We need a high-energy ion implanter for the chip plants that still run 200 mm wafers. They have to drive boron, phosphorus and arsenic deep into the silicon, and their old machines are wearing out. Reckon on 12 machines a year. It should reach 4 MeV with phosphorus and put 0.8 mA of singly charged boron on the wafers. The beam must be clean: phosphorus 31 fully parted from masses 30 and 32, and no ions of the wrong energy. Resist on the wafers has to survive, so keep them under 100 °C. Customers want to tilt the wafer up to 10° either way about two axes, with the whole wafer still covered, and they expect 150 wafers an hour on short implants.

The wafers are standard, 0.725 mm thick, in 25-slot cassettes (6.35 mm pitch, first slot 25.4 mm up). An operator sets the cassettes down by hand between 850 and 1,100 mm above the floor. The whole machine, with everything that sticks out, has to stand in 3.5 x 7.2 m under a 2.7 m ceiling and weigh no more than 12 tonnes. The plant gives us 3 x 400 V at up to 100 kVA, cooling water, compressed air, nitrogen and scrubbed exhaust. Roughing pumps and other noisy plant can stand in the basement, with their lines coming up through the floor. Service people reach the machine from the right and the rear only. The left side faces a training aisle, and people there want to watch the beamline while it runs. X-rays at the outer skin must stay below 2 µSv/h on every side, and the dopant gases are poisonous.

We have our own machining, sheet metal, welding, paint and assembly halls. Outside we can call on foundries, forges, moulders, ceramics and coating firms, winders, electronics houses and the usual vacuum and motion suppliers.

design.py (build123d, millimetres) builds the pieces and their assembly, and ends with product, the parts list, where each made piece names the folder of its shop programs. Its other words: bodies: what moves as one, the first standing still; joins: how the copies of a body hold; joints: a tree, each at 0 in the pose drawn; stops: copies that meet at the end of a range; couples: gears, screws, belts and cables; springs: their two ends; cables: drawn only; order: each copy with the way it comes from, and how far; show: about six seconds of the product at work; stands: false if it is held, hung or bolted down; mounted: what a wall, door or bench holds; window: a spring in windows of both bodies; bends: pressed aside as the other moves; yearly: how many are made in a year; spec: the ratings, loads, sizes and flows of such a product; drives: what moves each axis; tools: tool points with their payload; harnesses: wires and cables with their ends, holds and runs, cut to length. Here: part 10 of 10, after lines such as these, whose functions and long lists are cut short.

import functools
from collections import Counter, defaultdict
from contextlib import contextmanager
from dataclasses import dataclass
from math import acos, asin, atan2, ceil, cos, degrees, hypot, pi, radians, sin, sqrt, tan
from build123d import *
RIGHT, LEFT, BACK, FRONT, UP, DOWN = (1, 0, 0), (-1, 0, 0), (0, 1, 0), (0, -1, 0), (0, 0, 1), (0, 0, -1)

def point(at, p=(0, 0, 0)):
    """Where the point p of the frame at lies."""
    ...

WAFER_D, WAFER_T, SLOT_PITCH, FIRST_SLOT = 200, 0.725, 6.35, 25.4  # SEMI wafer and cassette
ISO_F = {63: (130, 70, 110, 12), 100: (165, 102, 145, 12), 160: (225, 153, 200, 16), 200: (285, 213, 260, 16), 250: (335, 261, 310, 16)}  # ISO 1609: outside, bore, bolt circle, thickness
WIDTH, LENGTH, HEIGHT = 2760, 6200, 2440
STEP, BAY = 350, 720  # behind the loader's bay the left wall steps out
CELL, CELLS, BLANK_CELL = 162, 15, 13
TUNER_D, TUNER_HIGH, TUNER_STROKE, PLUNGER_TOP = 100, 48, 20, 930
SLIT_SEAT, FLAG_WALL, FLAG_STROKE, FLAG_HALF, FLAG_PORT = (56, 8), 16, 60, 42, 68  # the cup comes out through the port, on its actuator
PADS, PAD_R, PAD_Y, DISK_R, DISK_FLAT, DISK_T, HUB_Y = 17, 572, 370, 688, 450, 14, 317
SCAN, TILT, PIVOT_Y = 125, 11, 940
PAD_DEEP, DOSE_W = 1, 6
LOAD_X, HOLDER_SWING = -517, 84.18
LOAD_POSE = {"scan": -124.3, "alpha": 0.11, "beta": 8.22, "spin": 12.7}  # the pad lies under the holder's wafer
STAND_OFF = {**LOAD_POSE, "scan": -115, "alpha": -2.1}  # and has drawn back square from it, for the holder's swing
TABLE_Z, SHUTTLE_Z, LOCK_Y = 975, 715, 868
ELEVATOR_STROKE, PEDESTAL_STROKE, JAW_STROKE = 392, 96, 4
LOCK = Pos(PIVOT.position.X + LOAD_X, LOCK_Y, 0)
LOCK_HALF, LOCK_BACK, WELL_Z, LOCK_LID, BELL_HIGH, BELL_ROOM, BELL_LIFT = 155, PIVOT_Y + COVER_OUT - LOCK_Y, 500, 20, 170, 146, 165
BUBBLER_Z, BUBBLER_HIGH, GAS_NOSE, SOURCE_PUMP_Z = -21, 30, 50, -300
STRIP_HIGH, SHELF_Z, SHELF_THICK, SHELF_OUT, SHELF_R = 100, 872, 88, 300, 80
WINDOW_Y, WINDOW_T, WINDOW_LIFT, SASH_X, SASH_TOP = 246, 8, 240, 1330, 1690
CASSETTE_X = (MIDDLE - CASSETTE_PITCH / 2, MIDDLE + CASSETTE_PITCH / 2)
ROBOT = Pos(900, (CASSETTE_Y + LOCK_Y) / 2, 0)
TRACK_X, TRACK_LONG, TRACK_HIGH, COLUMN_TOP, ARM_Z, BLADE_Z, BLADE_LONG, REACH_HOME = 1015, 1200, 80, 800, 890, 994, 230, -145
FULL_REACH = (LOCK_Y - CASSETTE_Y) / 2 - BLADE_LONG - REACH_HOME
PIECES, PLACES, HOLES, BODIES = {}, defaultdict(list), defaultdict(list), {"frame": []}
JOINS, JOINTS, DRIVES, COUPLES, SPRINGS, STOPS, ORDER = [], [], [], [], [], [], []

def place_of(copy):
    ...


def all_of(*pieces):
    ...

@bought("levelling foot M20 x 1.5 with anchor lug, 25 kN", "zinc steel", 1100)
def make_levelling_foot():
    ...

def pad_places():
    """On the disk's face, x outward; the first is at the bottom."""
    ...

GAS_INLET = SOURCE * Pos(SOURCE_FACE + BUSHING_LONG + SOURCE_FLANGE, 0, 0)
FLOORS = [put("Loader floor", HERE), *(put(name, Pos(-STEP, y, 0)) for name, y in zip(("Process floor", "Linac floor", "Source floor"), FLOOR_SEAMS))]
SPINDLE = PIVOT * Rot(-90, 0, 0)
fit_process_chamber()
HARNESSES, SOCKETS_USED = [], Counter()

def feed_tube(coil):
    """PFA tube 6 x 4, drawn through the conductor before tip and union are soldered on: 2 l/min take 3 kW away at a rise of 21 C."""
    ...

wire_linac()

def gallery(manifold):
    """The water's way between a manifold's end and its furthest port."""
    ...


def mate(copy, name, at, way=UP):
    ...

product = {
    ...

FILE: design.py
    "pieces": PIECES,
    "bodies": BODIES,
    "joins": JOINS,
    "joints": JOINTS,
    "drives": DRIVES,
    "couples": COUPLES,
    "springs": SPRINGS,
    "stops": STOPS,
    "bends": [["Clip ring-1", "Clip hook-1"]],
    "tools": [
        {"on": "Wafer disk-1", "at": point(SPINDLE, (0, 0, PAD_Y)), "payload_kg": 1},  # a batch of 17 wafers
        {"on": "Elevator platen-1", "at": point(LOCK, (0, 0, TABLE_Z + 75)), "payload_kg": 1},
        {"on": "Shuttle fork-1", "at": point(place_of("Shuttle fork-1")), "payload_kg": 0.06},
        {"on": "Robot blade-1", "at": point(place_of("Robot blade-1"), (BLADE_LONG, 0, 0)), "payload_kg": 0.06},
    ],
    # Supplies, all from the power cabinet:
    #   mains 3 x 400 V, 118 A, up through the floor to isolator and 150 A breaker; 95 mm2, earth 50 mm2, bonded to gear plate and floor
    #   3 x 400 V, 42 A, behind the beam contactor: each rack's power strip, 5 x 16 mm2, the three held to 93 A together; from these 3 x 4 or 4 x 4 mm2 to each RF amplifier
    #     and supply, and 3 x 2.5 mm2 to the isolation transformer
    #   3 x 400 V, 12 A, behind the drive contactor: servo amplifier, 4 x 2.5 mm2; 230 V, 6 A: the machine controller's drives and valves, 3 x 1.5 mm2
    #   230 V, 5 A: machine controller, 3 x 1.5 mm2; from its fused outlets computer, scope and filter fan, 3 x 1 mm2
    #   48 V and 24 V, 26 A, from the control supply: beamline controller, 4 x 10 mm2; 24 V, 1.5 A: interlock board by the terminal row
    # Loads:
    #   each resonator: its RF amplifier by RG-213 to the 7-16 jack, and by 8 x 0.25 screened to the tuner; water from the manifolds
    #   lenses: lens supply, four cables of 8 x 0.5; extraction and suppression: extraction supply by high-voltage coax; all end in insulated wells
    #   analyzer and energy magnet: magnet supplies, 80 A by 35 mm2, both coils in series; source magnet 5 A by 2 x 1
    #   filament, cathode, arc and flow controllers: source supply in the terminal, commanded by fibre
    #   turbopumps, gauges, electrode stages, earthing switch, beamline gates, the flag and its beam current: beamline controller
    #   spin, scan, alpha and beta with their brakes and encoders: servo amplifier, one 8 x 1.5 screened each, in a loop to the slide
    #   robot, elevator, holder, shuttle, jaws, hook, aligner: drive cards of the machine controller, 8 x 0.5 and 8 x 0.25 screened
    #   cryopump gates, pedestal, bell and window: pilot valves of the machine controller, PU hose 6 x 4; reed switches by 3 x 0.25
    #   seven stop buttons in series (2 x 0.5), start button (5 x 0.5) and the chain of door switches (4 x 0.25): terminal row, then 9 x 0.5 to the interlock board,
    #     which drops both contactors, and with them every drive and the loader's air; loss of water, exhaust or vacuum drops the beam contactor alone
    #   panel lamps and vacuum override: interlock board and servo amplifier; cassette sensors (3 x 0.25) and safety scanner (4 x 0.25): machine controller
    #   screen and keyboard: computer; computer, both controllers, supplies and amplifiers: one Cat6 chain
    #   air, 6 bar, from its regulator to both controllers; their ejectors give blade and aligner vacuum, PU hose 4; nitrogen vents the lock
    #   roughing and vent valves of chamber and lock: 24 V outputs of the machine controller, 2 x 0.25
    #   foreline and vent valves of source and linac: 24 V outputs of their turbopumps, 2 x 0.25; nitrogen by PU hose 8 x 6
    #   cryopumps: helium, cold-head power (9 x 0.75), roughing and purge from the remote compressor and pump, by the floor manifold
    #   chamber gauge, lock gauge and dose cup: inputs of the machine controller, 4 x 0.25 screened and coax; the cup's water from the manifolds
    "cables": [feed_tube(coil) for coil in all_of("Resonator coil")],
    "harnesses": HARNESSES,
    "order": ORDER,
    "show": [
        {"move": {"window": WINDOW_LIFT, "bell": BELL_LIFT, "robot track": CASSETTE_X[0] - ROBOT.position.X, "flag": FLAG_STROKE, "source gate": ISO_F[63][1]}, "seconds": 0.7},
        {"move": {"robot reach": FULL_REACH, "electrode gap": 6, "electrode side": 2, "electrode tilt": 0.5}, "seconds": 0.4},
        {"move": {"robot reach": 0, **{f"tuner {n}": TUNER_STROKE for n in range(1, CELLS)}}, "seconds": 0.4},
        {"move": {"robot turn": 180, "robot lift": 40, "aligner": 360}, "seconds": 0.5},
        {"move": {"robot track": LOCK.position.X - ROBOT.position.X, "window": 0, "bell": 0, **STAND_OFF}, "seconds": 0.6},
        {"move": {"elevator": ELEVATOR_STROKE, "shuttle": 600, "cryo gate": ISO_F[250][1], "hood gate": ISO_F[200][1]}, "seconds": 0.5},
        {"move": {"shuttle": 0, "right jaw": JAW_STROKE, "left jaw": JAW_STROKE}, "seconds": 0.3},
        {"move": {"pedestal": PEDESTAL_STROKE}, "seconds": 0.2},
        {"move": {"pedestal": 0, "right jaw": 0, "left jaw": 0}, "seconds": 0.2},
        {"move": {"holder": HOLDER_SWING}, "seconds": 0.3},
        {"move": LOAD_POSE, "seconds": 0.2},
        {"move": {"hook": JAW_STROKE}, "seconds": 0.1},
        {"move": {"hook": 0, "right jaw": JAW_STROKE, "left jaw": JAW_STROKE}, "seconds": 0.1},
        {"move": STAND_OFF, "seconds": 0.2},
        {"move": {"holder": 0}, "seconds": 0.3},
        {"move": {"beta": 0, "beam gate": ISO_F[100][1], "flag": 0}, "seconds": 0.3},
        {"move": {"spin": 720, "scan": SCAN, "alpha": 7}, "seconds": 2, "steady": True},
    ],
    "stands": False,
    "mounted": FLOORS,
    "spec": {
        "size": [WIDTH + STEP, LENGTH + SHELF_OUT, HEIGHT],
        "grams": 9_300_000,  # an estimate, dry, without the remote pumps, compressors and chiller
        "volts": 400,
        "watts": 82_000,
        "wafer": WAFER_D,
        "rpm": 1200,
        "flows": [gallery(manifold) for manifold in all_of("Water manifold")],
        "mbar": 5e-7,
        "vacuum": all_of("Source chamber", "Analyzer guide", "Guide lid", "Linac chamber", "Linac lid", "Energy guide", "Flag box", "Chamber base", "Chamber wall", "Chamber cover", "Hood wrap", "Lock well", "Lock bell"),
        "mates": [
            ["Wafer-1", "wafer 200"],
            mate("Wafer disk-1", "wafer pocket 200", SPINDLE * pad_places()[0] * Pos(0, 0, -PAD_DEEP)),
            ["Wafer cassette-1", "wafer slots 200"],
            mate("Lock well-1", "slit 200", LOCK * Pos(0, LOCK_BACK, SHUTTLE_Z), BACK),
            mate("Beam flange-1", "ISO-F63 flange", place_of("Beam flange-1"), DOWN),
            mate("Cup housing-1", "ISO-F63 flange", place_of("Cup housing-1"), DOWN),
            mate("Gas manifold-1", "MFC down port base", place_of("Flow controller-1")),
            mate("Source body-1", "face seal 1/4 male", GAS_INLET * Pos(GAS_NOSE, 0, 0), RIGHT),
            ["Filter fan-1", "FFU"],
        ],
    },
}
